Hello,

We train and equip crews who film and survey roofs, masts and quarries. They fly by live video from the nose, and we need a 7-inch FPV quadcopter for them, supplied without a battery. We expect to take 2,000 a year and can pay about 320 euros each.

Our battery is a six-cell pack, 22.2 V nominal and 25.2 V full, 8 Ah and about 0.9 kg, with an XT60 plug rated at 60 A. Besides the battery the aircraft must carry 1 kg of equipment. Both come with their own straps and need a flat place to lie. On a fresh pack, fully laden, the rotors should be able to lift at least twice the total weight. With the battery alone, a hover should take about 250 W.

The aircraft travels ready to fly. With its propellers turning and its antennas fitted it may take up no more than 450 mm across and 480 mm fore and aft. Without battery it should weigh no more than 650 g. It flies outdoors in dry weather, from grass and gravel.

Our repair stock has to fit: 19 mm analogue cameras with M2 side screws, flight boards with four holes on a 30.5 mm square, 5.8 GHz video transmitters with M3 holes on a 20 mm square, antennas with SMA threads, and motors with four M3 holes on a 19 mm circle. The pilot must be able to set the camera anywhere from level to at least 35 degrees upward, and it must stay there.

Crews do hit things. A bent arm should be changed in the field with hand tools, without soldering and without taking the rest of the aircraft apart.

Please tell us how you would build it, and where you see weak points.

Regards

**Design reasoning**

**1. Lifting 24.6 N through a 60 A plug**

I allow 0.61 kg for the aircraft. With 1.9 kg of battery and equipment that makes 2.51 kg, or 24.6 N, so each rotor hovers at 6.2 N.

My estimate for a three-blade 7 x 4 inch propeller is 22 N at 19,600 rpm for 0.29 N m. Thrust and torque go with speed squared.

- Laden hover: 0.29 x 6.2 / 22 = 0.082 N m.
- All four at the plug's 60 A: about 15,700 rpm, so 22 x (15.7 / 19.6)² = 14 N each, 56 N in all.
- One motor alone at its peak of 0.33 N m: 22 x 0.33 / 0.29 = 25 N. This is the load case for arm and motor.

The plug, not the motors, sets the limit. The speed controller therefore cuts its bridges when the pack's current passes 60 A, and the flight controller takes back throttle from 55 A, so that steering is kept. The flight controller's limits are firmware, which isn't part of the model yet and must be proved before release.

**2. Four discs and a camera within 450 mm**

The discs are 178 mm across. A square pattern of 193 mm is the most compact, but its front discs would brush the camera's cage: the cage's top corner, 12 mm from the centre line, would lie 86 mm from a motor axis, inside the 89 mm blade radius and at the height of the blades' lower edge. I spread the motors to 223 mm across and keep 193 mm fore and aft. Discs then clear each other by 45 and 15 mm, and the top plate clears them by over 5 mm.

**3. Arms that come off singly**

A one-piece frame has fewer screws, but one bent arm scraps it. I use four separate arms, held in pairs between a 3 mm bottom plate and a 2.5 mm clamp plate. One flat outline serves all corners, as two arms lie on their other face.

Carbon laminate is lighter (1.6 against 2.8 g/cm³) and springs back after a crash. The price decides against it: laser-cut 7075-T6 sheet is cheaper and as stiff in the same section. An arm is 13 x 5 mm and stands 109 mm out from its clamp. 25 N x 109 mm / 54 mm³ = 50 MPa, about a tenth of yield, and the motor rises 1.1 mm.

**4. Boards between the arms, not on them**

If the arms met in the middle, the boards would stand on top of the clamp, 7.5 mm higher. Their screws end 3 mm below the top plate, so the whole deck would have to rise. I leave the middle free and stand the boards on the bottom plate, on silicone grommets. Two gap pads lead the bridges' heat into that plate. The discs don't reach over it, so its cooling in a long laden hover is to be tested.

The battery and equipment lie on a rubber pad on the 2 mm top plate, whose screws are countersunk.

**5. Motors: direct drive at 1300 rpm/V**

A slower winding draws less current for its torque, but at 900 rpm/V a pack down to 18 V gives only 16,200 rpm unloaded, against 23,400 at 1300 rpm/V, and so less speed in hand to steer with. I wind for 1300 rpm/V, which gives 60 / (2π x 1300) = 7.35 mN m an ampere.

| | Needed | Given |
|---|---|---|
| Laden hover | 0.082 N m, 11 A | 0.15 N m at 20 A, lasting |
| All four at 60 A from the pack | 0.19 N m, 25 A | 0.33 N m at 45 A, in bursts |

The stator is 28 x 7 mm with 12 teeth, inside 14 magnets. Two 6 x 12 x 4 mm ball bearings carry the shaft. The 25 N of thrust enters the lower one, under a tenth of its static rating of about 290 N. An O-ring preloads both. Stator sheets are 0.35 mm: thinner ones lose less at speed, but more of them are needed for each stack.

**6. Propellers for 21,500 rpm**

At this limit I estimate that each blade pulls 480 N on the hub. The hub is solid, each root blends into it with a 2 mm radius, and the blade sections' centres lie near one radial line, so that the pull hardly bends the root. The estimated peak is 29 MPa, about half of polycarbonate's yield. That leaves out fatigue: the propellers must outlast repeated bursts to this speed on a test stand, or get thicker roots.

**7. Camera and antennas**

Two phenolic laminate plates carry the camera on its M2 screws. Tightening these grips the case. Two set screws in curved slots end the travel at level and at 40°. The plates carry no flight loads, so light laminate will do.

The video antenna leans back 35° on a nylon mount behind the deck. The control receiver and its dipole sit on a second mount below, well under the propellers.

**8. Wires**

- Two 12 AWG leads run from the plug through a slot in the top plate. A tie round them and the frame keeps a pull off the solder.
- Three 18 AWG wires run along the top of each arm, under two ties.
- Two 470 µF polymer capacitors lie on the clamp plates, close to the board. At 60 A each sees about 7.4 A of ripple against its rated 5.5 A, and an overheated one can burst or short the pack in flight. A third has no room close to the board. The flight controller therefore lets the pack give more than 30 A, where the ripple is at most 5 A, for only 10 s in any minute. By heat that averages √((10 x 7.4² + 50 x 5²) / 60) = 5.5 A.

**Making**

- Arms, bottom, clamp and top plates: laser-cut aluminium, anodised. Flat shapes need no tooling at 2,000 a year.
- Nose and camera plates: routed phenolic laminate.
- Standoffs, motor bases, bell caps, shafts, flux rings: turned, the bases and caps then milled. Bearing seats are cut in one chucking.
- Stator sheets: 160,000 a year justify a progressive die.
- Propellers: injection moulded, 4,000 of each hand.
- Antenna mounts: powder-printed PA12, too few for a mould.
- Battery pad: die cut.
- Boards: etched and reflowed.
- Bought: bearings, magnets, camera, transmitter, receiver, antennas, plug, capacitors, screws.

**Assembly and service**

1. Build and balance the motors.
2. Lay the arms on the bottom plate, add the clamp plates, screw up from below, fit nose plate and standoffs.
3. Screw on the motors and the transmitter, then push both antenna mounts over the rear standoffs.
4. Solder leads and capacitors to the speed controller on the bench, lower it in, solder the motor wires, add the flight controller.
5. Seat the camera between its plates, pass the plug through the top plate, screw this down, stick on the pad.
6. Tie the wires, fit the antenna, test, and fit the propellers last.

To change an arm, cut its two ties, take out four motor screws and two root screws, and slide it out sideways. The motor stays on its wires.

**Check against the brief**

The model that follows has neither the feet that grass calls for nor the wider arms that may be needed. The arms' trial, given under the weak points, holds up its release.

- Width and length: met, 401 x 420 mm with discs and antenna.
- Mass up to 650 g: not shown yet. The pieces come to 570 g, and the wires and the boards' components to about 40 g by estimate: 610 g in all, so close to the limit that the first complete aircraft must be weighed. Feet and wider arms would have to fit into the 40 g left.
- 1 kg beside the battery: missed until the arms are shown to last at their resonance. Strength under steady load and lasting torque are enough. There are no fittings beyond the flat deck, and whether both find room on it between the propellers is to be tested. The discs leave 45 mm between them at the motors, so please send us the sizes of both.
- Twice the laden weight: 56 / 24.6 = 2.3 by estimate, for 10 s in any minute, to be tested. It falls as the pack empties.
- 250 W hover: to be tested. The shafts need about 165 W, which leaves 85 W for losses and electronics.
- Camera tilt: met, 0 to 40°. Its hold is to be tested.
- Repair stock: met, all five patterns. A camera with only one thread on each side would lose its tilt stops.
- Arm change: met, six screws and two ties.
- Outdoors: missed on taller grass, and to be tested on short grass and gravel, as the motors are open to grit and the blades pass only about 29 mm above the ground. The boards are open too, so no rain. Taller grass will meet the blades: the frame needs feet, which the model doesn't have, and their height depends on how tall your grass stands.
- 320 euros: not costed yet, which has to be done before release. Laser-cut aluminium, one arm outline and 0.35 mm stator sheet serve it.

Weak points, accepted unless a remedy is given:

- A crash bends an aluminium arm.
- The arms sway and twist at about 11,500 rpm by estimate, above a laden hover's 10,400. A hard climb passes through it. As (11.5 / 10.4)² = 1.2 times the hover's thrust is enough, a laden aircraft may also dwell there, and a cracked arm would drop it. The arms must be run at their measured resonance with a chipped propeller and, if they don't last, widened until it lies above the 15,700 rpm that all four reach at 60 A. Width helps far more against sway than against twist, so how much is needed has to be worked out from that measurement. Each millimetre adds about 5 g to the four arms.
- Once a minute's 10 s above 30 A are used up, about 56 x (30 / 60)^(2/3) = 35 N of thrust is left, 1.4 times the laden weight, and less as the pack empties. At 18 V it is about 35 x (18 / 25.2)^(2/3) = 28 N, 1.1 times, which hardly stops a descent. A laden flight must therefore end by 21 V, where about 31 N is left. Each capacitor's share of the ripple is to be measured, as a can on longer legs takes less. If the other then passes its rating over a minute with a burst, the 10 s must come down. The 30 A can't, as a laden hover may need nearly all of it: a can that passes its rating there must give way to one rated higher.
- At full tilt the lens's rim comes level with the edge of its side plates.

design.py (build123d, millimetres) builds the pieces and their assembly, and ends with product, the parts list, where each made piece names the folder of its shop programs. Its other words: bodies: what moves as one, the first standing still; joins: how the copies of a body hold; joints: a tree, each at 0 in the pose drawn; holds_by: the pair that keeps a setting, or hand, or load; stops: copies that meet at the end of a range; cables: drawn only; order: each copy with the way it comes from, and how far; show: about six seconds of the product at work; carries: the load of its use; yearly: how many are made in a year; spec: the ratings, loads, sizes and flows of such a product; drives: what moves each axis; tools: tool points with their payload; balances: it walks, flies, swims or balances; tolerances: datums, sizes and fits that matter, by piece. Part 1 of 2:

FILE: design.py
"""7-inch FPV quadcopter: a camera aircraft, as sold, without battery. The nose points to -y, its left side to +x."""
import math

from build123d import *


# ---- Layout
MOTOR_X, MOTOR_Y = 111.5, 96.5
ARM_ANGLE = 35
NOSE_T, BOTTOM_T, ARM_T, CLAMP_T, TOP_T, CHEEK_T, PAD_T = 2.5, 3, 5, 2.5, 2, 2.5, 1.5
LONG_POST = 25
SHORT_POST = LONG_POST - ARM_T - CLAMP_T
Z_BOTTOM = NOSE_T
Z_DECK = Z_BOTTOM + BOTTOM_T
Z_ARM = Z_DECK + ARM_T
Z_CLAMP = Z_ARM + CLAMP_T
Z_TOP = Z_DECK + LONG_POST
Z_PAD = Z_TOP + TOP_T
FRONT_POST, MID_POST, REAR_POST = (16, -70), (10.5, 36), (10.5, 83)
ARM_BOLT = (20, 27)
STACK_PITCH = 30.5  # the standard 30.5 mm square of flight stacks
VTX_PITCH, VTX_Y = 20, 60  # the standard 20 mm square
M3_CLEAR, M2_CLEAR, M3_SINK, PRESS_NUT_HOLE = 3.2, 2.2, 6.72, 4.2
CORNERS = [(1, -1), (-1, -1), (-1, 1), (1, 1)]  # front left, front right, rear right, rear left

# ---- Plates. An outline is a list of corners (x, y, radius); a half is mirrored about its centre line.
ARM_W = 13  # solid from root to motor: its sway and twist then ring at 11,500 rpm, above a hover's 8,000 and a laden hover's 10,400; 25 N give 50 MPa
ARM_HEAD = [(27.5, 0, 2), (21.5, 5.6, 20), (11.8, 8.8, 2), (9.4, 12.6, 3.5), (3.4, 11.8, 3.5), (0, 8.6, 3), (-3.4, 11.8, 3.5), (-10, 12.6, 4), (-14, ARM_W / 2, 6)]
ARM_TIP_WINDOW = [(24.5, 0, 1.2), (12.5, 5.4, 1.2), (12.5, -5.4, 1.2)]
ARM_SHAFT_HOLE = 11
ROOT_GAP = 0.15
LEAD_TIE, TIE_SLOT = (5.4, 37), (2.2, 3.2)  # where the tie of the battery's leads passes through the frame
ROOT_FRONT, ROOT_BACK, ROOT_OUT = 26, 41, 25
ROOT_NOTCH = [(6, ROOT_BACK, 2), (6, 30.5, 2), (ROOT_GAP, 30.5, 1)]  # the roots meet by their tongues, and the leads' tie passes behind them
ROOT_LOBE = [(10, ROOT_FRONT, 3), (15, 22.4, 3), (ROOT_OUT, 22.4, 4)]
CLAMP_HALF = [*ROOT_LOBE, (ROOT_OUT, 31, 4), (14.5, ROOT_BACK, 4)]
TAIL_END = 88
NOSE_EDGE = [(6, -83, 1.5), (8, -85.5, 2), (14, -85.5, 6), (19, -79, 10), (21.5, -68, 6)]
NOSE_HALF = [*NOSE_EDGE, (15, -61, 3), (9, -61, 3), (5, -66, 3)]
BOTTOM_HALF = [*NOSE_EDGE, (15, -60, 6), (15.5, -43, 10), (25.5, -31, 5), (25.5, -22, 4), (19.5, -16, 6), (19.5, 16, 6), (25.5, 22, 4), (25.5, 31, 5),
               (15, 43, 10), (15, 76, 5), (16.5, TAIL_END, 5), (7, TAIL_END, 3), (4, 84, 3)]
BOTTOM_WINDOWS = [[(7, -66, 3), (7, -43, 3)], [(11, -25, 4), (11, 25, 4)],  # halves; the middle one leaves air under the soldered ends of the pack's leads and the capacitors
                  [(6, 44, 3), (6, 53, 2), (10, 55.5, 2), (10, 64.5, 2), (6, 67, 2), (6, 80, 3)]]
NOSE_WINDOW = [(9, -79, 3), (9, -70, 3)]  # a half
CHIN_WINDOW = [(1.2, -80, 1.2), (8, -77, 1.2), (1.2, -68, 1.2)]
TOP_HALF = [(7, -69.5, 7), (9.3, -78, 1.2), (16, -77, 6), (21.5, -71, 5), (19, -65.5, 4), (14.8, -62.5, 3), (14.8, -44, 6), (16.3, -37, 8), (15.5, -29, 10),
            (15.5, 28, 8), (18, 36, 7), (15, 44, 6), (12.5, 67, 5), (16, 75, 5), (14.5, 88.5, 4), (7.5, 88.5, 2.5), (4.5, 80, 3)]
TOP_NOSE_WINDOWS = [[(-9, -46.5, 1.1), (9, -46.5, 1.1), (6, -41, 2), (-6, -41, 2)], [(-4.5, -51, 1.1), (4.5, -51, 1.1), (4.5, -48.3, 1.1), (-4.5, -48.3, 1.1)],
                    [(-7.5, -52.8, 1.1), (0, -61, 1.1), (7.5, -52.8, 1.1)]]
TOP_NOSE_DROP = [(1.3, -63, 1.2), (7, -56.5, 1.1), (7.3, -68.6, 1.2), (2.5, -67.3, 1.2)]
TRUSS_Y = 0  # the truss of triangles is mirrored about this line
TRUSS = [[(1.5, 1.5), (10.5, 1.5), (1.5, 12.6)], [(10.5, 6.4), (10.5, 25.6), (2.7, 16)], [(1.5, 19.4), (9.2, 29), (1.5, 38)]]
TRUSS_R = 1.1
LEAD_SLOT_W, LEAD_SLOT_Y = 11, (43, 74)
PAD_HALF = [(0, -17, 1), (12.3, -33, 0.6), (14.3, -31, 1), (14.3, 28, 8), (17, 36, 7), (14, 44, 6), (11.8, 66, 1.5), (LEAD_SLOT_W / 2, 66, 1), (LEAD_SLOT_W / 2, 41, 2)]
PAD_SCREW_HOLE = 7.2  # the heads of the screws pass

# ---- Camera and its cage
CAMERA_W = 19  # the standard 19 mm "micro" camera bay, M2 side screws
CAMERA_Y, CAMERA_Z, CAMERA_TILT = -76, 20.2, 40
CAMERA_FRONT, CAMERA_BACK, LENS_D, LENS_REACH, GLASS_D = 2.5, 7.5, 14, 11, 8.4
LENS_RIBS, LENS_RIB_PITCH = 3, 0.9
PIVOT_WASHER_T = 0.3
STOP_R = 5  # two set screws, run home in the camera as pins, travel in curved slots about the pivot
CHEEK_X = (CAMERA_W + CHEEK_T) / 2
TAB_W, TAB_H, SLOT_W, SLOT_L, RELIEF_D = 3.3, 1.8, 2.8, 4.6, 2.2
TOP_SLOTS_Y, FOOT_TABS_Y = (-61, -55, -49), (-66, -52)
CHEEK_OUTLINE = [(-82.5, Z_DECK, 0.8), (-46, Z_DECK, 0.8), (-51, 18, 8), (-44, Z_TOP, 0.8), (-78.3, Z_TOP, 0), (-78.3, Z_PAD, 0.5), (-87, 30.5, 9), (-88.5, 20.5, 1), (-77, 12.5, 3)]
CHEEK_WINDOW = [(-67, 9.5, 2), (-52, 9.5, 2), (-55, 18, 4), (-51, 26.5, 2), (-67, 26.5, 2)]

# ---- Standoffs
POST_D, POST_WAIST, POST_KNURL, POST_COVE, POST_EDGE = 6, 4.6, 6, 1, 0.3
POST_THREAD, POST_DRILL, POST_MOUTH = 7.5, 10, 3.2
M3_CORE = 2.5

# ---- Motor 2807, 12 slots and 14 poles; heights from the top of the arm
MOTOR_PCD, FOOT_T, FOOT_LUG_D, FOOT_HUB_D, FOOT_BLEND = 19, 3, 6, 16, 2  # the standard foot: four M3 on a 19 mm circle
BOSS_D, BOSS_SHOULDER_D, BOSS_WEB_D = 14, 15.5, 10.6
BEARING_BORE, BEARING_D, BEARING_W, BEARING_SPLIT, BALL_CIRCLE, BALL_D = 6, 12, 4, 8, 9, 1.6  # MR126ZZ
Z_LOW_BEARING, Z_HIGH_BEARING, Z_BOSS = 1, 7.8, 14.5
O_RING, PRELOAD_GAP = 1, 0.75  # an O-ring between the shaft's collar and the upper bearing preloads both bearings; its room strays from 0.70 to 0.88
Z_JOURNAL = Z_HIGH_BEARING + BEARING_W + PRELOAD_GAP
LEAD_IN, GLUE_GAP = 0.3, 0.03
STATOR_D, Z_STATOR, SHEET_T, SHEETS, TEETH = 28, 7, 0.35, 20, 12
STATOR_H = SHEET_T * SHEETS
YOKE_D, TOOTH_W, SHOE_T, SLOT_MOUTH = 16.8, 2.2, 0.9, 1.8
STACK_NOTCH = 1  # the key of the stacking mandrel lines the sheets up by it
INSULATION_T, INSULATION_BORE, INSULATION_D = 0.15, 16, 27  # bore and rim stay bare
COIL_ENDS = [(8.7, 4.4, 9.2), (12.5, 6.3, 10.2)]  # radius, width and height at a coil's inner and outer end
POLES, AIR_GAP, MAGNET_ARC, MAGNET_H = 14, 0.25, 18.5, 7
SPACER_W, SPACER_H = 1.7, 1.5  # teeth of the cap, which stand between the magnets
PUTTY_T, PUTTY_H, PUTTY_ARC = 0.8, 1.3, 20  # each bell is spun and puttied to grade G6.3; place and amount differ from bell to bell
BELL_D, RING_BORE, RING_EDGE, Z_RING, Z_CAP = 33, 31, 0.2, 5.3, 15.5  # the ring's wall carries the magnets' flux without saturating
SPIGOT_H, CAP_RIM_BORE, Z_CAP_UNDER, Z_CAP_RIM, CAP_EDGE = 1.5, 29.2, 16.1, 17.5, 0.6
CAP_HUB_D, COLLAR_T = 10, 0.7  # the hub reaches down into the boss
CAP_SEAT_D, Z_CAP_CONE, Z_SEAT = 12, 18.8, 19.5
CAP_WINDOWS, SPOKE_W, WINDOW_IN, WINDOW_OUT, WINDOW_R = 6, 2.2, 7.2, 14.4, 1.1
SERRATIONS, SERRATION_DEPTH = 12, 0.25
JOURNAL_PLAY, CAP_PRESS, BEARING_PRESS = 0.01, 0.025, 0.01
COLLAR_D, PROP_SHAFT_D, Z_THREAD, Z_SHAFT_END = 7.8, 5, 25, 35  # M5 propeller shaft
Z_SHAFT_FOOT = Z_LOW_BEARING
SHAFT_HOLLOW_D = 2.4  # the shaft is hollow from end to end
SHAFT_THREAD, SHAFT_DRILL, WASHER_T = 5.5, 18, 0.5
FLANGE_NUT_H = 6.8

# ---- Propeller 7 x 4 x 3
HUB_D, HUB_H, HUB_BORE, HUB_DRAFT = 14, 7, 5.05, 1
HUB_PARTING, HUB_CROWN_R = 3.8, 40  # the hub is widest where the mould parts; it is solid, as the pull of the blades runs all round it
BLADES, BLADE_CAMBER, ROOT_FLARE, ROOT_BLEND = 3, 0.04, 3, 2
BLADE_LAND = 0.9
# The sections' centres lie near one radial line, so that the blade's pull hardly bends its root. At 21,500 rpm a blade pulls 480 N; with its thrust, root and hub bear 29 MPa at most; 15 at the pack's limit, 7 in a laden hover
BLADE = [  # radius, leading edge, chord in plan, height of the leading edge, drop to the trailing edge, thickness, land; from half radius the pitch is 4 inches
    (1, 4.7, 9.5, 4, 0.5, 4.6, 2.4), (6.5, 4.7, 9.5, 4.1, 0.8, 4.6, 2.4), (8.5, 4.7, 9.5, 4.7, 2.1, 4.4, 2), (12, 5.2, 10.6, 5.8, 4.3, 3.9, 1.3), (17, 6.7, 13, 6.8, 6.3, 3.2, 1.1),
    (24, 8.2, 16, 7.2, 7.3, 2.6, 1.1), (34, 9.2, 17.6, 7.2, 7.2, 2, 1), (47, 9.3, 16.9, 6.6, 5.8, 1.6, 1), (60, 8.7, 15, 5.8, 4.1, 1.5, 1),
    (73, 7, 12.4, 5.1, 2.8, 1.5, BLADE_LAND), (83, 5.2, 9.8, 4.5, 1.9, 1.5, BLADE_LAND), (88.8, 2.4, 6, 3.9, 1.1, 1.4, BLADE_LAND)]
ROTORS = {"front left": (1, 88), "front right": (-1, -40), "rear right": (1, 37), "rear left": (-1, 30)}  # way of turning, and where a blade points

# ---- Stack
ESC_W, ESC_L, FC_W, BOARD_T, BOARD_R, BOARD_HOLE = 45, 42, 37, 1.6, 3, 4
ESC_TAB_W, ESC_TAB_Y, ESC_NOTCH_W = 20, 25, 10  # the rear tab carries the pack's pads; the front one is notched for the stack's plug
ESC_TAB = [(ESC_W / 2, ESC_L / 2, BOARD_R), (ESC_TAB_W / 2 + 3, ESC_L / 2, 2), (ESC_TAB_W / 2, ESC_TAB_Y, 2)]
ESC_HALF = [(ESC_NOTCH_W / 2, -ESC_L / 2, 1), (ESC_NOTCH_W / 2, -ESC_TAB_Y, 1), *[(x, -y, r) for x, y, r in ESC_TAB[::-1]], *ESC_TAB]
FC_HALF = [(FC_W / 2, -FC_W / 2, BOARD_R), (FC_W / 2, FC_W / 2, BOARD_R)]
GROMMET_D, GROMMET_SHORT, GROMMET_TALL = 6.2, 1.5, 4  # as fitted, squeezed by a tenth
THIN_NUT_H = 1.5  # it clamps each stack screw to the bottom plate
Z_ESC = Z_DECK + THIN_NUT_H + GROMMET_SHORT
Z_FC = Z_ESC + BOARD_T + 2 * GROMMET_TALL
Z_STACK_NUT = Z_FC + BOARD_T + GROMMET_SHORT
PHASE_PAD_X, PHASE_PITCH, PHASE_HOLE, BATTERY_HOLE = ESC_W / 2 - 2, 4, 1.7, 2.8
BATTERY_PAD, REAR_CAN_PAD, FRONT_CAN_PAD = (7, 22), (2.5, 23), (7.3, -22.8)
ESC_SOCKET_Y, FC_SOCKET_Y = -17.6, -15.2
FC_PAD_EDGE, FC_PAD_PITCH = 16.8, 2
CAMERA_PADS_X, VTX_PADS_X, RECEIVER_PADS_X = 9, 5.5, -5.5
CAPACITOR_D, CAPACITOR_L, CAPACITOR_LEGS, REAR_CAN_Y, FRONT_CAN_Y = 10, 16, 5, 25, -27  # one can lies on each clamp plate
GAP_PAD_X, GAP_PAD_W, GAP_PAD_L = STACK_PITCH / 2, 7.5, 23  # they lead the bridges' heat into the bottom plate

# ---- Tail
VTX_W, VTX_L, VTX_H, VTX_FINS = 26, 34, 10, 7
SLEEVE_D, SLEEVE_BORE, DIPOLE_MOUNT_H = 9.6, 6.4, 4.5
RIBS, RIB_D, RIB_BORE = 3, 1.6, POST_D - 0.08  # crush ribs in each sleeve; the crests of the standoff's knurl bite 0.15 deeper into them
Z_MOUNT = Z_DECK + DIPOLE_MOUNT_H
DIPOLE_Y, DIPOLE_Z, DIPOLE_SPAN, DIPOLE_HUB_D, DIPOLE_HUB_L = 134, 5.1, 140, 5.5, 35
FORK_X, FORK_T, FORK_H, CLIP_R, CLIP_MOUTH, TRAY_T, TRAY_END = 12.5, 4, 6.5, 4.3, 4.8, 2, 120
TRAY_WINDOW = [(8, 88, 2), (8, 95, 2), (3, 95, 1), (3, 116, 2)]  # a half; the receiver is taped across it
RECEIVER_W, RECEIVER_L, RECEIVER_H, RECEIVER_Y = 13, 18, 3.5, 105
TOWER_W, TOWER_WALL, TOWER_DEPTH, TOWER_R = 17, 2.5, 16, 4
TOWER_Y, TOWER_Z, TOWER_LEAN = 129, 38, 35
TOWER_CORE = [(11, 88.5, 1.5), (5, 109.5, 0)]  # a half; the cheeks keep one wall where they spread to the sleeves
TOWER_HOLES, TOWER_HOLE_D = [(118.5, 35), (110, 31)], 2.5
SMA_D, SMA_PITCH, SMA_HOLE, SMA_AF, SMA_NUT_H, SMA_L = 6.35, 0.706, 6.6, 8, 1.8, 10  # SMA, 1/4-36 UNS; its 6.5 hole is drawn 0.1 larger, as it prints small
SMA_HEX_H, SMA_POCKET, SMA_BOSS = 2, 8.3, 12  # a pocket under the crown keeps the jack's hexagon from turning
KNOB_D, KNOB_H, KNOB_FLUTES, FLUTE_D = 11, 9, 12, 1.4
ANTENNA_FOOT, ANTENNA_STRAIGHT, ANTENNA_BEND_R, ANTENNA_BEND, ANTENNA_TAIL, ANTENNA_SPIN = 3, 55, 210, 18, 16, 14
STEM_D, RADOME_D, RADOME_H, RADOME_NECK, RADOME_SEAM = 4.2, 17, 12.5, 3.5, 3
PLUG_AT, PLUG_LEAN, PLUG_TURN = (11.3, 95, 73), 31, -30
PLUG_W, PLUG_T, PLUG_H, PLUG_COVER_H, PLUG_PINS = 15.7, 8.2, 13.5, 11.5, 7.2  # XT60
PLUG_FACE_X, PLUG_FACE_W, PLUG_GROOVES, PLUG_GROOVE_PITCH = -1.2, 10, 4, 2.2
PLUG_TAB_R, PLUG_TAB_H, PLUG_TAB_T = 3, 1, 0.6  # the cover's tabs rise into scallops of the housing, over each pin

# ---- Wiring
PACK_VOLTS, MOTOR_AMPS, PACK_LIMIT = 25.2, 20, 60  # a full pack, a motor's lasting current, and the most that the plug is let carry
PHASE_WIRE, BATTERY_WIRE, SIGNAL_WIRE, COAX = 2.2, 4.4, 1, 1.8
WIRE_PITCH, SHRINK_T = 2.3, 0.4
Z_WIRE = WIRE_PITCH / 2
MOTOR_SLEEVE, TIES_U = (-12, -33), (-53, -96)
TAIL_D, SPLICE_L, SPLICE_WALL, SPLICE_PITCH = 1.2, 8, 0.2, 2.5  # each lap joint, 3 long, lies in a sleeve of its own under the common one
SPLICE_U, SPLICE_STEP = -22.5, 5.5  # the joints are staggered, so that no two lie side by side
SPLICE_D = WIRE_PITCH + 2 * SPLICE_WALL
Z_SPLICE = SHRINK_T + SPLICE_D / 2
SPLICES = {k: (SPLICE_U + k * SPLICE_STEP, k * SPLICE_PITCH, Z_SPLICE) for k in (-1, 0, 1)}
TIE_W, TIE_T, TIE_HEAD = 2.5, 1, (4.6, 4.4, 3.8)
LOOM_POST, LOOM_OFFSET = (-MID_POST[0], -MID_POST[1], Z_CLAMP + SHORT_POST / 2), POST_WAIST / 2 + 0.55  # where the camera's wires are tied
Z_CAPACITOR, LEAD_X = Z_CLAMP + CAPACITOR_D / 2, 4
Z_LEAD = Z_CAPACITOR + math.sqrt(((CAPACITOR_D + BATTERY_WIRE) / 2) ** 2 - LEAD_X ** 2)  # the battery's leads are tied on the capacitor's shoulders
LEAD_SLEEVE = (Vector(-2, 57.5, 33.5), Vector(0.6, 70.5, 43.6))

UP = (Align.CENTER, Align.CENTER, Align.MIN)


def outline(corners):
    """A face from corners (x, y, radius): straight sides and tangent arcs."""
    turns = []
    for before, (x, y, r), after in zip([corners[-1], *corners], corners, [*corners[1:], corners[0]]):
        at = Vector(x, y)
        back, on = (Vector(*before[:2]) - at).normalized(), (Vector(*after[:2]) - at).normalized()
        half = math.radians(back.get_angle(on)) / 2
        run = r / math.tan(half)
        turns.append((at + back * run, at + (back + on).normalized() * (r / math.sin(half) - r), at + on * run) if r else (at, None, at))
    edges = []
    for (start, middle, end), following in zip(turns, [*turns[1:], turns[0]]):
        edges += [Edge.make_three_point_arc(start, middle, end)] if middle is not None else []
        edges.append(Edge.make_line(end, following[0]))
    face = Face(Wire(edges))
    return face if face.normal_at().Z > 0 else -face


def flipped(corners, sx=-1, sy=1):
    return [(sx * x, sy * y, *rest) for x, y, *rest in corners]


def whole(half):
    return half + flipped([c for c in half if c[0]])[::-1]


def pair(at):
    return [(at[0], at[1]), (-at[0], at[1])]


def four(at):
    return [(sx * at[0], sy * at[1]) for sx, sy in CORNERS]


def to_arm(x, y):
    """A point of the frame's plan in the rear left arm's own plan."""
    p = Vector(x - MOTOR_X, y - MOTOR_Y).rotate(Axis.Z, -ARM_ANGLE)
    return p.X, p.Y


def truss(count):
    """The openings behind the truss line, and the first count of their mirror images before it."""
    return [[(sx * x, TRUSS_Y + sy * y, TRUSS_R) for x, y in opening] for sx in (1, -1) for sy in (1, -1) for opening in TRUSS[:len(TRUSS) if sy > 0 else count]]


def turned(profile):
    """The half section (radius, z) of a round piece, ready to revolve about Z."""
    return Plane.XZ * outline([(*p, 0)[:3] for p in profile])


STACK_HOLES = four((STACK_PITCH / 2, STACK_PITCH / 2))
VTX_HOLES = [(x, VTX_Y + y) for x, y in four((VTX_PITCH / 2, VTX_PITCH / 2))]
FOOT_HOLES = four((MOTOR_PCD / 2 * math.cos(math.pi / 4),) * 2)
TOP_SCREWS = pair(FRONT_POST) + four(MID_POST) + pair(REAR_POST)
TOWER = Pos(0, TOWER_Y, TOWER_Z) * Rot(-TOWER_LEAN, 0, 0)


# ---------------------------------------------------------------- frame
def make_arm():
    """One outline serves all four corners: two of the arms lie on their other face."""
    root = [(*to_arm(x, y), r) for x, y, r in [(14.5, ROOT_BACK, 3), *ROOT_NOTCH, (ROOT_GAP, ROOT_FRONT, 1), *ROOT_LOBE]]
    head = flipped(ARM_HEAD[1:], 1, -1)[::-1] + ARM_HEAD
    with BuildPart() as arm:
        with BuildSketch():
            add(outline([*head, (-109, ARM_W / 2, 3), *root, (-110, -ARM_W / 2, 1.5)]))
            add(outline(ARM_TIP_WINDOW), mode=Mode.SUBTRACT)
        extrude(amount=ARM_T / 2, both=True)
        Hole(ARM_SHAFT_HOLE / 2)
        with Locations(*FOOT_HOLES, to_arm(*MID_POST), to_arm(*ARM_BOLT)):
            Hole(M3_CLEAR / 2)
    return arm.part


def make_bottom_plate():
    with BuildPart() as plate:
        with BuildSketch():
            add(outline(whole(BOTTOM_HALF)))
            add([outline(w) for w in (*map(whole, BOTTOM_WINDOWS), CHIN_WINDOW, flipped(CHIN_WINDOW))], mode=Mode.SUBTRACT)
            with Locations(*pair(LEAD_TIE)):
                RectangleRounded(*TIE_SLOT, 0.5, mode=Mode.SUBTRACT)
            with Locations(*[at for y in FOOT_TABS_Y for at in pair((CHEEK_X, y))]):
                RectangleRounded(SLOT_W, SLOT_L, 1, mode=Mode.SUBTRACT)
        extrude(amount=BOTTOM_T)
        with Locations(*TOP_SCREWS, *four(ARM_BOLT), *STACK_HOLES, *VTX_HOLES):
            Hole(M3_CLEAR / 2)
    return plate.part


def make_clamp_plate():
    with BuildPart() as plate:
        with BuildSketch():
            add(outline(whole(CLAMP_HALF)))
            with Locations(*pair(LEAD_TIE)):
                RectangleRounded(*TIE_SLOT, 0.5, mode=Mode.SUBTRACT)
        extrude(amount=CLAMP_T)
        with Locations(*pair(MID_POST)):
            Hole(M3_CLEAR / 2)
        with Locations(*pair(ARM_BOLT)):
            Hole(PRESS_NUT_HOLE / 2)
    return plate.part


def make_nose_plate():
    """Drawn with its countersunk face up; it is fitted that face down."""
    with BuildPart() as plate:
        with BuildSketch():
            add(outline(whole(NOSE_HALF)))
            add(outline(whole(NOSE_WINDOW)), mode=Mode.SUBTRACT)
        extrude(amount=NOSE_T)
        with Locations(*[(*at, NOSE_T) for at in pair(FRONT_POST)]):
            CounterSinkHole(M3_CLEAR / 2, M3_SINK / 2, counter_sink_angle=90)
    return plate.part


def make_top_plate():
    with BuildPart() as plate:
        with BuildSketch():
            add(outline(whole(TOP_HALF)))
            add([outline(w) for w in (*TOP_NOSE_WINDOWS, TOP_NOSE_DROP, flipped(TOP_NOSE_DROP), *truss(3))], mode=Mode.SUBTRACT)
            with Locations(*[at for y in TOP_SLOTS_Y for at in pair((CHEEK_X, y))]):
                RectangleRounded(SLOT_W, SLOT_L, 1, mode=Mode.SUBTRACT)
            with Locations((0, sum(LEAD_SLOT_Y) / 2)):
                RectangleRounded(LEAD_SLOT_W, LEAD_SLOT_Y[1] - LEAD_SLOT_Y[0], 3, mode=Mode.SUBTRACT)
        extrude(amount=TOP_T)
        with Locations(*[(*at, TOP_T) for at in TOP_SCREWS]):
            CounterSinkHole(M3_CLEAR / 2, M3_SINK / 2, counter_sink_angle=90)
    return plate.part


def make_camera_plate():
    """Drawn flat: its x is the aircraft's y, its y the height."""
    tabs = [(y, Z_TOP) for y in TOP_SLOTS_Y[::2]] + [(y, Z_DECK) for y in FOOT_TABS_Y]
    beside = (TAB_W + RELIEF_D) / 2
    with BuildPart() as plate:
        with BuildSketch():
            add(outline(CHEEK_OUTLINE))
            with Locations(*tabs):
                Rectangle(TAB_W, 2 * TAB_H)
            with Locations(*[(y + way * beside, z) for y, z in tabs for way in (1, -1)], (CHEEK_OUTLINE[4][0] + RELIEF_D / 2, Z_TOP)):
                Circle(RELIEF_D / 2, mode=Mode.SUBTRACT)  # reliefs, so that the shoulders seat
            add(outline(CHEEK_WINDOW), mode=Mode.SUBTRACT)
            with BuildLine(mode=Mode.PRIVATE):
                track = CenterArc((CAMERA_Y, CAMERA_Z), STOP_R, 0, -CAMERA_TILT)
            SlotArc(track, M2_CLEAR, mode=Mode.SUBTRACT)
        extrude(amount=CHEEK_T)
        with Locations((CAMERA_Y, CAMERA_Z)):
            Hole(M2_CLEAR / 2)
    return plate.part


def make_battery_pad():
    # The sheet comes with a fine waffle on its face
    with BuildPart() as pad:
        with BuildSketch():
            add(outline(whole(PAD_HALF)))
            add([outline(w) for w in truss(2)], mode=Mode.SUBTRACT)
        extrude(amount=PAD_T)
        with Locations(*pair(MID_POST)):
            Hole(PAD_SCREW_HOLE / 2)
    return pad.part


def standoff(length):
    """Knurled at both ends, waisted between, tapped M3 from each end."""
    with BuildPart() as post:
        Cylinder(POST_D / 2, length, align=UP)
        chamfer(post.edges().filter_by(GeomType.CIRCLE), POST_EDGE)
        with BuildSketch(Plane.XZ):
            with Locations((POST_WAIST / 2 + POST_COVE, length / 2)):
                SlotOverall(length - 2 * POST_KNURL, 2 * POST_COVE, rotation=90)
        revolve(axis=Axis.Z, mode=Mode.SUBTRACT)
        with Locations(Pos(0, 0, length), Rot(180, 0, 0)):
            Hole(M3_CORE / 2, POST_DRILL)
            CounterSinkHole(3 / 2, POST_MOUTH / 2, POST_THREAD, 60)
    return post.part


def make_long_standoff():
    return standoff(LONG_POST)


def make_short_standoff():
    return standoff(SHORT_POST)


def sleeve_bores():
    with BuildSketch() as bores:
        with Locations(*pair(REAR_POST)):
            Circle(SLEEVE_BORE / 2)
            with PolarLocations((RIB_BORE + RIB_D) / 2, RIBS, 90):
                Circle(RIB_D / 2, mode=Mode.SUBTRACT)
    return bores.sketch


def make_dipole_mount():
    """Two sleeves, a tray for the receiver, and a fork whose ends clip over the dipole."""
    with BuildPart() as mount:
        with BuildSketch(Plane.XY.offset(Z_DECK)):
            with Locations(*pair(REAR_POST)):
                Circle(SLEEVE_D / 2)
            with Locations(*pair((FORK_X, (REAR_POST[1] + DIPOLE_Y) / 2))):
                Rectangle(FORK_T, DIPOLE_Y - REAR_POST[1])
        extrude(amount=DIPOLE_MOUNT_H)
        with Locations(*[(x, y, Z_MOUNT - FORK_H) for x, y in pair((FORK_X, DIPOLE_Y))]):
            Box(FORK_T, DIPOLE_Y - TAIL_END - 1, FORK_H, align=(Align.CENTER, Align.MAX, Align.MIN))
        with Locations((0, (REAR_POST[1] + TRAY_END) / 2, Z_MOUNT - TRAY_T)):
            Box(2 * FORK_X, TRAY_END - REAR_POST[1], TRAY_T, align=UP)
        extrude(outline(whole(TRAY_WINDOW)), amount=Z_MOUNT, mode=Mode.SUBTRACT)
        with Locations(*[(x, y, DIPOLE_Z) for x, y in pair((FORK_X, DIPOLE_Y))]):
            Cylinder(CLIP_R, FORK_T, rotation=(0, 90, 0))
        with BuildSketch(Plane.YZ):
            with Locations((DIPOLE_Y, DIPOLE_Z)):
                Circle(DIPOLE_HUB_D / 2 + 0.05)
                Polygon((-CLIP_MOUTH / 2, 0), (-CLIP_MOUTH / 2, -2), (-CLIP_MOUTH / 2 - 1.5, -CLIP_R), (CLIP_MOUTH / 2 + 1.5, -CLIP_R), (CLIP_MOUTH / 2, -2), (CLIP_MOUTH / 2, 0), align=None)
        extrude(amount=2 * FORK_X, both=True, mode=Mode.SUBTRACT)
        extrude(sleeve_bores(), amount=Z_TOP, mode=Mode.SUBTRACT)
    return mount.part


def make_antenna_mount():
    """Two sleeves that carry a leaning arch; the antenna's socket sits in its crown. The top plate holds both mounts down."""
    post_x, post_y = REAR_POST
    front, back = [(p.Y, p.Z) for p in ((TOWER * Pos(0, way * TOWER_DEPTH / 2, 0)).position for way in (-1, 1))]
    crown = Plane(TOWER)
    with BuildPart() as mount:
        with BuildSketch(Plane.YZ):
            add(outline([(post_y, Z_MOUNT + 1, 0), (91, Z_MOUNT + 1, 4), (*back, 0), (*front, 0), (97, Z_TOP, 4), (post_y, Z_TOP, 0)]))
        extrude(amount=post_x + SLEEVE_D / 2, both=True)
        with BuildSketch():
            add(outline(whole([(post_x + SLEEVE_D / 2 - 0.2, post_y, 0), (TOWER_W / 2, 106, 20), (TOWER_W / 2, 140, 0)])))
        extrude(amount=2 * TOWER_Z, mode=Mode.INTERSECT)
        fillet([e for e in mount.edges() if abs(crown.to_local_coords(e.center()).Z) < 0.01 and abs(e.center().X) > 1], TOWER_R)
        with BuildSketch(Plane(crown.origin, (1, 0, 0), crown.y_dir)):
            with Locations((0, TOWER_WALL)):
                RectangleRounded(TOWER_W - 2 * TOWER_WALL, 70, TOWER_R - TOWER_WALL, align=(Align.CENTER, Align.MIN))
        extrude(amount=50, both=True, mode=Mode.SUBTRACT)
        extrude(outline(whole(TOWER_CORE)), amount=2 * TOWER_Z, mode=Mode.SUBTRACT)
        with Locations((0, post_y + 3, Z_TOP - 6)):
            Box(2 * post_x, TOWER_WALL, 6, align=UP)  # tie between the sleeves
        with Locations(*[(*at, Z_MOUNT) for at in pair(REAR_POST)]):
            Cylinder(SLEEVE_D / 2, Z_TOP - Z_MOUNT, align=UP)
        extrude(sleeve_bores(), amount=Z_TOP, mode=Mode.SUBTRACT)
        with BuildSketch(crown.offset(-TOWER_WALL)):
            Rectangle(TOWER_W - TOWER_WALL, SMA_BOSS)
            RegularPolygon(SMA_POCKET / 2, 6, major_radius=False, rotation=30, mode=Mode.SUBTRACT)
        extrude(amount=-SMA_HEX_H)
        with Locations(TOWER):
            Hole(SMA_HOLE / 2, 2 * TOWER_WALL)
        with Locations(*[(0, y, z) for y, z in TOWER_HOLES]):
            Cylinder(TOWER_HOLE_D / 2, 2 * TOWER_W, rotation=(0, 90, 0), mode=Mode.SUBTRACT)
    return mount.part


# ---------------------------------------------------------------- motor
SEAT_R = (BEARING_D - BEARING_PRESS) / 2
BASE_BORE = [(SEAT_R + LEAD_IN, Z_BOSS), (SEAT_R, Z_BOSS - LEAD_IN), (SEAT_R, Z_HIGH_BEARING), (BOSS_WEB_D / 2, Z_HIGH_BEARING),
             (BOSS_WEB_D / 2, Z_LOW_BEARING + BEARING_W), (SEAT_R, Z_LOW_BEARING + BEARING_W), (SEAT_R, LEAD_IN), (SEAT_R + LEAD_IN, 0)]
BASE_BOSS = [(BOSS_SHOULDER_D / 2, FOOT_T), (BOSS_SHOULDER_D / 2, Z_STATOR), ((BOSS_D - GLUE_GAP) / 2, Z_STATOR),
             ((BOSS_D - GLUE_GAP) / 2, Z_BOSS - LEAD_IN), ((BOSS_D - GLUE_GAP) / 2 - LEAD_IN, Z_BOSS)]
Z_COLLAR, Z_SHAFT_STEP = Z_JOURNAL + COLLAR_T, Z_SEAT - 0.2
CAP_OUTSIDE = [(BELL_D / 2 - 0.2, Z_CAP), (BELL_D / 2, Z_CAP + 0.2), (BELL_D / 2, Z_CAP_RIM - CAP_EDGE), (BELL_D / 2 - CAP_EDGE, Z_CAP_RIM), (WINDOW_OUT, Z_CAP_RIM),
               (WINDOW_IN, Z_CAP_CONE), (CAP_SEAT_D / 2, Z_SEAT)]
Z_MAGNET_SEAT, SPIGOT_R = Z_CAP - SPIGOT_H, (RING_BORE - GLUE_GAP) / 2
Z_SPACER = Z_MAGNET_SEAT - SPACER_H
CAP_RECESS = [(CAP_HUB_D / 2, Z_COLLAR), (CAP_HUB_D / 2, Z_CAP_UNDER), (CAP_RIM_BORE / 2, Z_CAP_UNDER), (CAP_RIM_BORE / 2, Z_SPACER)]
CAP_SPIGOT = [(SPIGOT_R - LEAD_IN, Z_SPACER), (SPIGOT_R, Z_SPACER + LEAD_IN), (SPIGOT_R, Z_CAP)]
JOURNAL_D, CAP_FIT_D = BEARING_BORE - JOURNAL_PLAY, BEARING_BORE + CAP_PRESS
SHAFT_NOSE = [(PROP_SHAFT_D / 2, Z_SHAFT_STEP), (PROP_SHAFT_D / 2, Z_SHAFT_END - 0.5), (PROP_SHAFT_D / 2 - 0.5, Z_SHAFT_END)]


def foot_outline():
    with BuildSketch() as foot:
        Circle(FOOT_HUB_D / 2)
        with PolarLocations(0, 2, 45, 180):
            SlotCenterToCenter(MOTOR_PCD, FOOT_LUG_D)
        fillet([v for v in foot.vertices() if abs(math.hypot(v.X, v.Y) - FOOT_HUB_D / 2) < 0.01], FOOT_BLEND)
    return foot.sketch


def make_motor_base():
    with BuildPart() as base:
        extrude(foot_outline(), amount=FOOT_T)
        revolve(turned([(0, FOOT_T), *BASE_BOSS, (0, Z_BOSS)]), Axis.Z)
        revolve(turned([(0, Z_BOSS), *BASE_BORE, (0, 0)]), Axis.Z, mode=Mode.SUBTRACT)
        with Locations(*FOOT_HOLES):
            Hole(3 / 2)
    return base.part


def stator_slot():
    """The slot between two teeth, along +x; its mouth runs out past the rim."""
    half = math.pi / TEETH
    flank = [Vector(math.sqrt(r * r - (TOOTH_W / 2) ** 2), -TOOTH_W / 2).rotate(Axis.Z, math.degrees(half)) for r in (YOKE_D / 2, STATOR_D / 2 - SHOE_T - 0.3)]
    side = [(flank[0].X, flank[0].Y, 0.3), (flank[1].X, flank[1].Y, 0.3), (STATOR_D / 2 - SHOE_T + 0.2, SLOT_MOUTH / 2, 0.2), (STATOR_D / 2 + 0.6, SLOT_MOUTH / 2, 0.3)]
    return side + flipped(side, 1, -1)[::-1]


def slotted(outside, bore, slot):
    with BuildSketch() as disc:
        Circle(outside / 2)
        Circle(bore / 2, mode=Mode.SUBTRACT)
        with PolarLocations(0, TEETH, 180 / TEETH):
            add(slot, mode=Mode.SUBTRACT)
    return disc.sketch


def make_lamination():
    with BuildPart() as sheet:
        extrude(slotted(STATOR_D, BOSS_D, outline(stator_slot())), amount=SHEET_T)
        with Locations((-BOSS_D / 2, 0)):
            Hole(STACK_NOTCH / 2)
    return sheet.part


def make_insulation():
    """Epoxy powder, fused onto the bonded stack: it lines the slots and covers both ends of the teeth."""
    slot = outline(stator_slot())
    with BuildPart() as coat:
        extrude(Pos(0, 0, Z_STATOR - INSULATION_T) * slotted(INSULATION_D, INSULATION_BORE, Face(slot.outer_wire().offset_2d(-INSULATION_T))), amount=STATOR_H + 2 * INSULATION_T)
        extrude(Pos(0, 0, Z_STATOR) * slotted(STATOR_D, BOSS_D, slot), amount=STATOR_H, mode=Mode.SUBTRACT)
    return coat.part


def make_winding():
    """Twelve coils, the ring of their crossovers, and three enamelled tails that lead out along the arm, each to its own joint."""
    middle = Z_STATOR + STATOR_H / 2
    with BuildPart() as coil:
        for r, wide, high in COIL_ENDS:
            with BuildSketch(Plane.YZ.offset(r)):
                with Locations((0, middle)):
                    RectangleRounded(wide, high, 1.6)
        loft()
        with Locations((0, 0, middle)):
            Box(STATOR_D, TOOTH_W + 2 * INSULATION_T, STATOR_H + 2 * INSULATION_T, mode=Mode.SUBTRACT)
    with BuildPart() as winding:
        with PolarLocations(0, TEETH):
            add(coil.part)
        revolve(turned([(8.9, Z_STATOR - 1.9), (10.4, Z_STATOR - 1.9), (10.4, Z_STATOR - 0.8), (8.9, Z_STATOR - 0.8)]), Axis.Z)
        for u, v, z in SPLICES.values():
            with BuildLine():
                FilletPolyline((-9.3, v, Z_STATOR - 1.4), (-9.3, v, z), (u, v, z), radius=TAIL_D)
            with BuildSketch(Plane.YZ.offset(u)):
                with Locations((v, z)):
                    Circle(TAIL_D / 2)
            sweep()
    return winding.part


def make_flux_ring():
    with BuildPart() as ring:
        with Locations((0, 0, Z_RING)):
            Cylinder(BELL_D / 2, Z_CAP - Z_RING, align=UP)
        chamfer(ring.edges().filter_by(GeomType.CIRCLE), RING_EDGE)
        Hole(RING_BORE / 2)
    return ring.part


def make_magnet():
    inner, foot = STATOR_D / 2 + AIR_GAP, Z_MAGNET_SEAT - MAGNET_H
    with BuildPart() as magnet:
        revolve(Rot(0, 0, -MAGNET_ARC / 2) * turned([(inner, foot), (SPIGOT_R, foot), (SPIGOT_R, Z_MAGNET_SEAT), (inner, Z_MAGNET_SEAT)]), Axis.Z, MAGNET_ARC)
    return magnet.part


def make_putty():
    wall, top = RING_BORE / 2, Z_MAGNET_SEAT - MAGNET_H
    with BuildPart() as putty:
        revolve(turned([(wall, top), (wall - PUTTY_T, top), (wall - PUTTY_T, top - PUTTY_H, 0.6), (wall, top - PUTTY_H)]), Axis.Z, PUTTY_ARC)
    return putty.part


def magnet_seat(inset=0):
    """The corners of the room between two teeth of the cap, or of a cutter's path in it."""
    half = math.pi / POLES
    apex = (SPACER_W / 2 + inset) / math.sin(half)
    reach = BELL_D / 2 + 2 * inset - apex
    return [(apex + reach, -reach * math.tan(half)), (apex, 0), (apex + reach, reach * math.tan(half))]


def cap_window():
    with BuildSketch() as window:
        Circle(WINDOW_OUT)
        Circle(WINDOW_IN, mode=Mode.SUBTRACT)
        half = math.pi / CAP_WINDOWS
        apex = SPOKE_W / 2 / math.sin(half)
        Polygon((apex, 0), (apex + BELL_D, -BELL_D * math.tan(half)), (apex + BELL_D, BELL_D * math.tan(half)), align=None, mode=Mode.INTERSECT)
        fillet(window.vertices(), WINDOW_R)
    return window.sketch


def make_bell_cap():
    bore = BEARING_BORE / 2
    with BuildPart() as cap:
        revolve(turned([*CAP_OUTSIDE, (bore, Z_SEAT), (bore, Z_COLLAR + LEAD_IN), (bore + LEAD_IN, Z_COLLAR), *CAP_RECESS, *CAP_SPIGOT]), Axis.Z)
        with BuildSketch(Plane.XY.offset(Z_SPACER)):
            with PolarLocations(0, POLES):
                Polygon(*magnet_seat()[::-1], align=None)
            Circle(WINDOW_IN, mode=Mode.SUBTRACT)
        extrude(amount=SPACER_H, mode=Mode.SUBTRACT)
        with BuildSketch(Plane.XY.offset(Z_CAP)):
            with PolarLocations(0, CAP_WINDOWS):
                add(cap_window())
        extrude(amount=Z_SEAT - Z_CAP, mode=Mode.SUBTRACT)
        with Locations((0, 0, Z_SEAT)):  # vee grooves that grip the propeller's hub
            with PolarLocations(0, SERRATIONS // 2, angular_range=180):
                Box(2 * WINDOW_IN, *[SERRATION_DEPTH * math.sqrt(2)] * 2, rotation=(45, 0, 0), mode=Mode.SUBTRACT)
    return cap.part


def make_motor_shaft():
    journal, fit = JOURNAL_D / 2, CAP_FIT_D / 2
    with BuildPart() as shaft:
        revolve(turned([(0, Z_SHAFT_FOOT), (journal - LEAD_IN, Z_SHAFT_FOOT), (journal, Z_SHAFT_FOOT + LEAD_IN), (journal, Z_JOURNAL), (COLLAR_D / 2, Z_JOURNAL),
                        (COLLAR_D / 2, Z_COLLAR), (fit, Z_COLLAR), (fit, Z_SHAFT_STEP - 0.5), *SHAFT_NOSE, (0, Z_SHAFT_END)]), Axis.Z)
        with Locations(Pos(0, 0, Z_SHAFT_FOOT) * Rot(180, 0, 0)):
            Hole(M3_CORE / 2, SHAFT_DRILL)
            Hole(3 / 2, SHAFT_THREAD)
        with Locations((0, 0, Z_SHAFT_END)):
            Hole(SHAFT_HOLLOW_D / 2)
    return shaft.part


def tube(outside, bore, height):
    with BuildPart() as ring:
        Cylinder(outside / 2, height, align=UP)
        Hole(bore / 2)
    return ring.part


def make_o_ring():
    with BuildPart() as ring:
        Torus((BEARING_BORE + O_RING) / 2, O_RING / 2)
    return ring.part


def make_bearing_inner():
    """The inner ring; the row of balls is one bead."""
    with BuildPart() as ring:
        Cylinder(BEARING_SPLIT / 2, BEARING_W, align=UP)
        with Locations((0, 0, BEARING_W / 2)):
            Torus(BALL_CIRCLE / 2, BALL_D / 2)
        Hole(BEARING_BORE / 2)
    return ring.part


def make_bearing_outer():
    with BuildPart() as ring:
        Cylinder(BEARING_D / 2, BEARING_W, align=UP)
        chamfer(ring.edges().filter_by(GeomType.CIRCLE), 0.2)
        with Locations((0, 0, BEARING_W / 2)):
            Torus(BALL_CIRCLE / 2, BALL_D / 2 + 0.03, mode=Mode.SUBTRACT)
        Hole(BEARING_SPLIT / 2 + 0.1)
    return ring.part


# ---------------------------------------------------------------- propeller
def blade_point(row, s, side, hand):
    """A point of a blade's section, s of the chord behind its leading edge: on the back (side 1), the camber line (0) or the face (-1)."""
    r, lead, chord, high, drop, thick, land = row
    depth = (thick - 0.85 * land) * 2.6 * math.sqrt(s) * (1 - s) + land * s ** 0.15
    across = lead - s * chord
    along = math.sqrt(r * r - across * across) if abs(r - HUB_D / 2) < ROOT_FLARE else r  # the flare's sections are wrapped round the hub
    return Vector(along, hand * across, high - s * drop + 4 * s * (1 - s) * BLADE_CAMBER * chord + side * depth / 2)


def blade_section(row, hand):
    """An aerofoil: one curve from the trailing edge round the nose and back."""
    stations = [k / 5 for k in range(-5, 6)]
    points = [blade_point(row, u * u, math.copysign(1, u), hand) for u in stations]
    return Wire([Edge.make_spline(points, parameters=stations), Edge.make_line(points[-1], points[0])])


def propeller(hand):
    """hand 1 lifts when it turns anticlockwise, seen from above."""
    taper = math.tan(math.radians(HUB_DRAFT))
    reach = HUB_PARTING + ROOT_BLEND  # the hub is drawn this far each way from its parting, blended, and then faced to height
    rim = HUB_D / 2 - HUB_CROWN_R + math.sqrt(HUB_CROWN_R ** 2 - reach ** 2)
    low, high = HUB_PARTING - reach, HUB_PARTING + reach
    with BuildPart() as third:
        with BuildSketch(Plane.XZ.rotated((0, 0, -180 / BLADES))):
            with BuildLine():
                ThreePointArc((rim, low), (HUB_D / 2, HUB_PARTING), (rim, high))
                Polyline((rim, high), (0, high), (0, low), (rim, low))
            make_face()
        revolve(axis=Axis.Z, revolution_arc=360 / BLADES)
        add(Solid.make_loft([blade_section(row, hand) for row in BLADE]))
        fillet(third.faces().filter_by(GeomType.REVOLUTION)[0].inner_wires()[0].edges(), ROOT_BLEND)
    with BuildPart() as prop:
        add([third.part.rotate(Axis.Z, k * 360 / BLADES, transform=True) for k in range(BLADES)])
        with Locations(Pos(0, 0, HUB_H), Rot(180, 0, 0)):
            Cylinder(HUB_D / 2 + ROOT_BLEND, HUB_H, align=UP, mode=Mode.SUBTRACT)
        Cone(HUB_BORE / 2, HUB_BORE / 2 + HUB_H * taper / 2, HUB_H, align=UP, mode=Mode.SUBTRACT)
    return prop.part


def make_propeller_ccw():
    return propeller(1)


def make_propeller_cw():
    return propeller(-1)


# ---------------------------------------------------------------- boards
def board(half):
    with BuildPart() as pcb:
        with BuildSketch():
            add(outline(whole(half)))
        extrude(amount=BOARD_T)
        with Locations(*STACK_HOLES):
            Hole(BOARD_HOLE / 2)
    return pcb.part


def make_speed_controller():
    with BuildPart() as pcb:
        add(board(ESC_HALF))
        with GridLocations(2 * PHASE_PAD_X, PHASE_PITCH, 2, 6):
            Hole(PHASE_HOLE / 2)
        with Locations(*pair(BATTERY_PAD)):
            Hole(BATTERY_HOLE / 2)
    return pcb.part


def make_flight_controller():
    return board(FC_HALF)


# ---------------------------------------------------------------- bought parts
def screw(d, length, head, key, socket):
    """head: its half section above the face that bears; key and socket: the hexagon's size and depth."""
    top = max(p[1] for p in head)
    with BuildPart() as part:
        revolve(turned([(0, -length), (0.38 * d, -length), (d / 2, 0.12 * d - length), *head, (0, top)]), Axis.Z)
        with BuildSketch(Plane.XY.offset(top)):
            RegularPolygon(key / 2, 6, major_radius=False)
        extrude(amount=-socket, mode=Mode.SUBTRACT)
    return part.part


def cap_screw(d, length, head_d, key):
    return screw(d, length, [(d / 2, 0), (head_d / 2, 0), (head_d / 2, 0.9 * d), (head_d / 2 - 0.08 * d, d)], key, 0.55 * d)

def button_screw(length):
    return screw(3, length, [(1.5, 0), (2.85, 0), (2.85, 0.25), (2.2, 1.4, 1.6), (1.2, 1.65)], 2, 1)


def sunk_screw(length):
    return screw(3, length, [(1.5, -1.86), (M3_SINK / 2, 0)], 2, 1.3)


def set_screw(d, length, key):
    return screw(d, length, [(d / 2, -0.1 * d), (0.4 * d, 0)], key, 0.6 * d)


def hex_nut(d, flats, body, height=0, flange=0):
    """height: over the collar of a nylon insert."""
    with BuildPart() as nut:
        with BuildSketch():
            RegularPolygon(flats / 2, 6, major_radius=False)
        extrude(amount=body)
        revolve(turned([(0, 0), (flats / 2, 0), (0.6 * flats, 0.06 * flats), (0.6 * flats, body - 0.06 * flats), (flats / 2, body), (0, body)]), Axis.Z, mode=Mode.INTERSECT)
        if height:
            revolve(turned([(0, body), (0.47 * flats, body), (0.47 * flats, height, 0.1 * flats), (0, height)]), Axis.Z)
        if flange:
            revolve(turned([(0, 0), (flange / 2, 0), (flange / 2, 0.8), (flats / 2 - 0.2, 1.7), (0, 1.7)]), Axis.Z)
        Hole(d / 2)
    return nut.part


def make_press_nut():
    with BuildPart() as nut:
        revolve(turned([(1.5, -0.9), (PRESS_NUT_HOLE / 2, -0.9), (PRESS_NUT_HOLE / 2, 0), (3.15, 0), (3.15, 1.5), (1.5, 1.5)]), Axis.Z)
    return nut.part


def make_grommet():
    """z = 0 is the face of the board on the short side."""
    r, neck, top = GROMMET_D / 2, BOARD_HOLE / 2, BOARD_T + GROMMET_TALL
    with BuildPart() as grommet:
        revolve(turned([(1.5, -GROMMET_SHORT), (r, -GROMMET_SHORT, 0.6), (r, 0), (neck, 0), (neck, BOARD_T), (r, BOARD_T), (r, top, 0.6), (1.5, top)]), Axis.Z)
    return grommet.part


def make_gap_pad():
    with BuildPart() as pad:
        Box(GAP_PAD_W, GAP_PAD_L, Z_ESC - Z_DECK, align=UP)
    return pad.part


def make_camera():
    """The origin lies on the tilt axis; the lens looks along -y."""
    ahead = Plane.XZ
    with BuildPart() as camera:
        with BuildSketch(ahead.offset(-CAMERA_BACK)):
            RectangleRounded(CAMERA_W, CAMERA_W, 1)
        extrude(amount=CAMERA_BACK + CAMERA_FRONT)
        with BuildSketch(ahead.offset(CAMERA_FRONT)):
            RectangleRounded(CAMERA_W - 1, CAMERA_W - 1, 1)
        with BuildSketch(ahead.offset(CAMERA_FRONT + 2)):
            RectangleRounded(LENS_D, LENS_D, 6)
        loft()
        revolve(outline([(0, -CAMERA_FRONT, 0), (6, -CAMERA_FRONT, 0), (6, -6.5, 0), (LENS_D / 2, -6.5, 0), (LENS_D / 2, 1 - LENS_REACH, 0), (LENS_D / 2 - 1, -LENS_REACH, 0),
                         (GLASS_D / 2 + 0.4, -LENS_REACH, 0), (GLASS_D / 2, 0.4 - LENS_REACH, 0), (GLASS_D / 2, 1.5 - LENS_REACH, 0), (0, 1.5 - LENS_REACH, 0)]), Axis.Y)
        with Locations(*[(0, 2 + k * LENS_RIB_PITCH - LENS_REACH, 0) for k in range(LENS_RIBS)]):
            Torus(LENS_D / 2, 0.25, rotation=(90, 0, 0), mode=Mode.SUBTRACT)  # rings round the barrel
        with Locations((0, CAMERA_BACK, 4)):
            Box(7, 3, 3)  # socket
        with Locations(*[Pos(way * CAMERA_W / 2, 0, 0) * Rot(0, way * 90, 0) for way in (1, -1)]):
            Hole(1, 4.5)
            with Locations((0, STOP_R)):
                Hole(1, 3)
    return camera.part


def make_camera_lens():
    with BuildPart() as lens:
        with BuildSketch():
            with BuildLine():
                Polyline((0, -LENS_REACH), (0, 1.5 - LENS_REACH), (GLASS_D / 2, 1.5 - LENS_REACH), (GLASS_D / 2, 0.9 - LENS_REACH))
                TangentArc((0, -LENS_REACH), (GLASS_D / 2, 0.9 - LENS_REACH), tangent=(1, 0))
            make_face()
        revolve(axis=Axis.Y)
    return lens.part


def make_video_transmitter():
    with BuildPart() as vtx:
        with BuildSketch():
            RectangleRounded(VTX_W, VTX_L, 1.5)
        extrude(amount=VTX_H)
        chamfer(vtx.edges().group_by(Axis.Z)[-1], 0.5)
        with Locations((0, 0, VTX_H)):
            with GridLocations(3, 0, VTX_FINS, 1):
                Box(1.5, VTX_L - 10, 4, mode=Mode.SUBTRACT)
        with Locations((VTX_PADS_X, 3 - VTX_L / 2, VTX_H)):
            Box(7, 4, 3, align=UP)  # socket
        with Locations((0, VTX_L / 2, VTX_H - 2.2)):
            Cylinder(1.6, 6, rotation=(90, 0, 0))  # MMCX outlet
        with Locations(*[Pos(x, y - VTX_Y, 0) * Rot(180, 0, 0) for x, y in VTX_HOLES]):
            Hole(3 / 2, 6)
    return vtx.part


def make_receiver():
    with BuildPart() as receiver:
        Box(RECEIVER_W, RECEIVER_L, RECEIVER_H, align=UP)
        fillet(receiver.edges().filter_by(Axis.Y), 1)
    return receiver.part


def make_capacitor():
    r = CAPACITOR_D / 2
    with BuildPart() as can:
        revolve(turned([(0, 0), (r, 0, 0.5), (r, 1.5), (r - 0.4, 2.2), (r, 2.9), (r, CAPACITOR_L, 0.6), (0, CAPACITOR_L)]), Axis.Z)
    return can.part


def make_dipole():
    """Straight and symmetric, as it is sold; its wire ends bend in use."""
    hub, end = DIPOLE_HUB_L / 2, DIPOLE_SPAN / 2
    half = [(FORK_X + FORK_T / 2 + 0.1, DIPOLE_HUB_D / 2, 0), (FORK_X + FORK_T / 2 + 0.1, 3.2, 0), (hub - 1, 3.2, 0.5), (hub, 1.8, 0), (hub + 2, 1.8, 0), (hub + 2, 0.9, 0),
            (end - 12, 0.9, 0), (end - 11.5, 1.6, 0), (end, 1.6, 1), (end, 0, 0)]
    with BuildPart() as dipole:
        revolve(outline(whole(half)), Axis.X)
    return dipole.part


def make_antenna_socket():
    """SMA bulkhead jack of the pigtail; z = 0 is the crown of the mount."""
    with BuildPart() as jack:
        with BuildSketch(Plane.XY.offset(-TOWER_WALL)):
            RegularPolygon(SMA_AF / 2, 6, major_radius=False, rotation=30)
        extrude(amount=-SMA_HEX_H)
        revolve(turned([(0, -10.5), (1.6, -10.5), (1.6, -6.5), (2.7, -6.5), (2.7, -TOWER_WALL), (SMA_D / 2, -TOWER_WALL), (SMA_D / 2, SMA_L - TOWER_WALL), (0, SMA_L - TOWER_WALL)]), Axis.Z)
    return jack.part


def make_socket_nut():
    with BuildPart() as nut:
        with BuildSketch():
            RegularPolygon(SMA_AF / 2, 6, major_radius=False)
            Circle(SMA_D / 2, mode=Mode.SUBTRACT)
        extrude(amount=SMA_NUT_H)
    return nut.part


ANTENNA_TIP = Pos(0, ANTENNA_BEND_R, ANTENNA_FOOT + ANTENNA_STRAIGHT) * Rot(-ANTENNA_BEND, 0, 0) * Pos(0, -ANTENNA_BEND_R, ANTENNA_TAIL - RADOME_NECK)


def make_antenna_stem():
    with BuildPart() as stem:
        with BuildLine(Plane.YZ):
            first = Line((0, ANTENNA_FOOT + 10), (0, ANTENNA_FOOT + ANTENNA_STRAIGHT))
            bend = JernArc(first @ 1, (0, 1), ANTENNA_BEND_R, -ANTENNA_BEND)
            Line(bend @ 1, bend @ 1 + (bend % 1) * (ANTENNA_TAIL - RADOME_NECK))
        with BuildSketch(Plane.XY.offset(ANTENNA_FOOT + 10)):
            Circle(STEM_D / 2)
        sweep()
        revolve(turned([(SMA_D / 2, ANTENNA_FOOT), (KNOB_D / 2, ANTENNA_FOOT, 0.8), (KNOB_D / 2, ANTENNA_FOOT + KNOB_H, 1), (2.8, ANTENNA_FOOT + KNOB_H + 1), (2.8, ANTENNA_FOOT + 15),
                        (0, ANTENNA_FOOT + 15), (0, SMA_L - TOWER_WALL), (SMA_D / 2, SMA_L - TOWER_WALL)]), Axis.Z)
        with PolarLocations(KNOB_D / 2, KNOB_FLUTES, 180 / KNOB_FLUTES):
            Hole(FLUTE_D / 2)
    return stem.part


def make_antenna_cap():
    r, top = RADOME_D / 2, RADOME_NECK + RADOME_H
    with BuildPart() as cap:
        revolve(turned([(0, 0), (2.9, 0, 0.4), (2.9, 1.2), (3.4, 1.2, 0.3), (3.4, RADOME_NECK, 1.5), (r, RADOME_NECK, 2), (r, top, 2), (0, top)]), Axis.Z)
        with Locations((0, 0, RADOME_NECK + RADOME_SEAM)):
            Torus(r, 0.2, mode=Mode.SUBTRACT)  # the seam of its two shells
    return cap.part


def plug_outline(inset):
    """The XT60's keyed section: square at its plus end, bevelled at its minus end."""
    w, t = PLUG_W / 2 - inset, PLUG_T / 2 - inset
    return outline([(-w, -t, 0.5), (w - 2.4, -t, 1), (w, 2.4 - t, 1), (w, t - 2.4, 1), (w - 2.4, t, 1), (-w, t, 0.5)])


def plug_tabs():
    with BuildPart() as tabs:
        for way in (1, -1):
            with BuildSketch(Plane.XZ.offset(way * (PLUG_T / 2 - PLUG_TAB_T))):
                with Locations(*pair((PLUG_PINS / 2 - 0.5, PLUG_COVER_H + PLUG_TAB_H - PLUG_TAB_R))):
                    Circle(PLUG_TAB_R)
            extrude(amount=way * PLUG_TAB_T)
        split(bisect_by=Plane.XY.offset(PLUG_COVER_H))
    return tabs.part


def make_plug_housing():
    with BuildPart() as plug:
        extrude(Pos(0, 0, PLUG_COVER_H) * plug_outline(0), amount=PLUG_H)
        with BuildSketch(Plane.XY.offset(PLUG_COVER_H)):  # the lip at each end
            add(plug_outline(-0.4))
            with Locations((PLUG_FACE_X, 0)):
                Rectangle(PLUG_FACE_W + 2, 2 * PLUG_T, mode=Mode.SUBTRACT)
        extrude(amount=0.8)
        with Locations(*[(PLUG_FACE_X, way * PLUG_T / 2, PLUG_COVER_H + 2.8) for way in (1, -1)]):
            Box(PLUG_FACE_W + 1, 0.6, 3, mode=Mode.SUBTRACT)  # sunk panels
        add(plug_tabs(), mode=Mode.SUBTRACT)
        extrude(Pos(0, 0, PLUG_COVER_H + PLUG_H) * plug_outline(0.9), amount=-8, mode=Mode.SUBTRACT)
        with Locations(*pair((PLUG_PINS / 2, 0))):
            Hole(3.5 / 2)
    return plug.part


def make_plug_cover():
    with BuildPart() as cover:
        loft([plug_outline(0.5), Pos(0, 0, PLUG_COVER_H) * plug_outline(0.1)])
        add(plug_tabs())
        with Locations(*[(PLUG_FACE_X, way * PLUG_T / 2, (k + 1) * PLUG_GROOVE_PITCH) for way in (1, -1) for k in range(PLUG_GROOVES)]):
            Box(PLUG_FACE_W, 1.6, 0.7, mode=Mode.SUBTRACT)  # grip grooves
        with Locations(*pair((PLUG_PINS / 2, 0))):
            Hole(BATTERY_WIRE / 2 + 0.1)
    return cover.part


def make_plug_pin():
    top = PLUG_COVER_H + PLUG_H - 1
    with BuildPart() as pin:
        revolve(turned([(0, 6), (2.2, 6), (2.2, PLUG_COVER_H), (1.75, PLUG_COVER_H), (1.75, top, 1), (0, top)]), Axis.Z)
    return pin.part
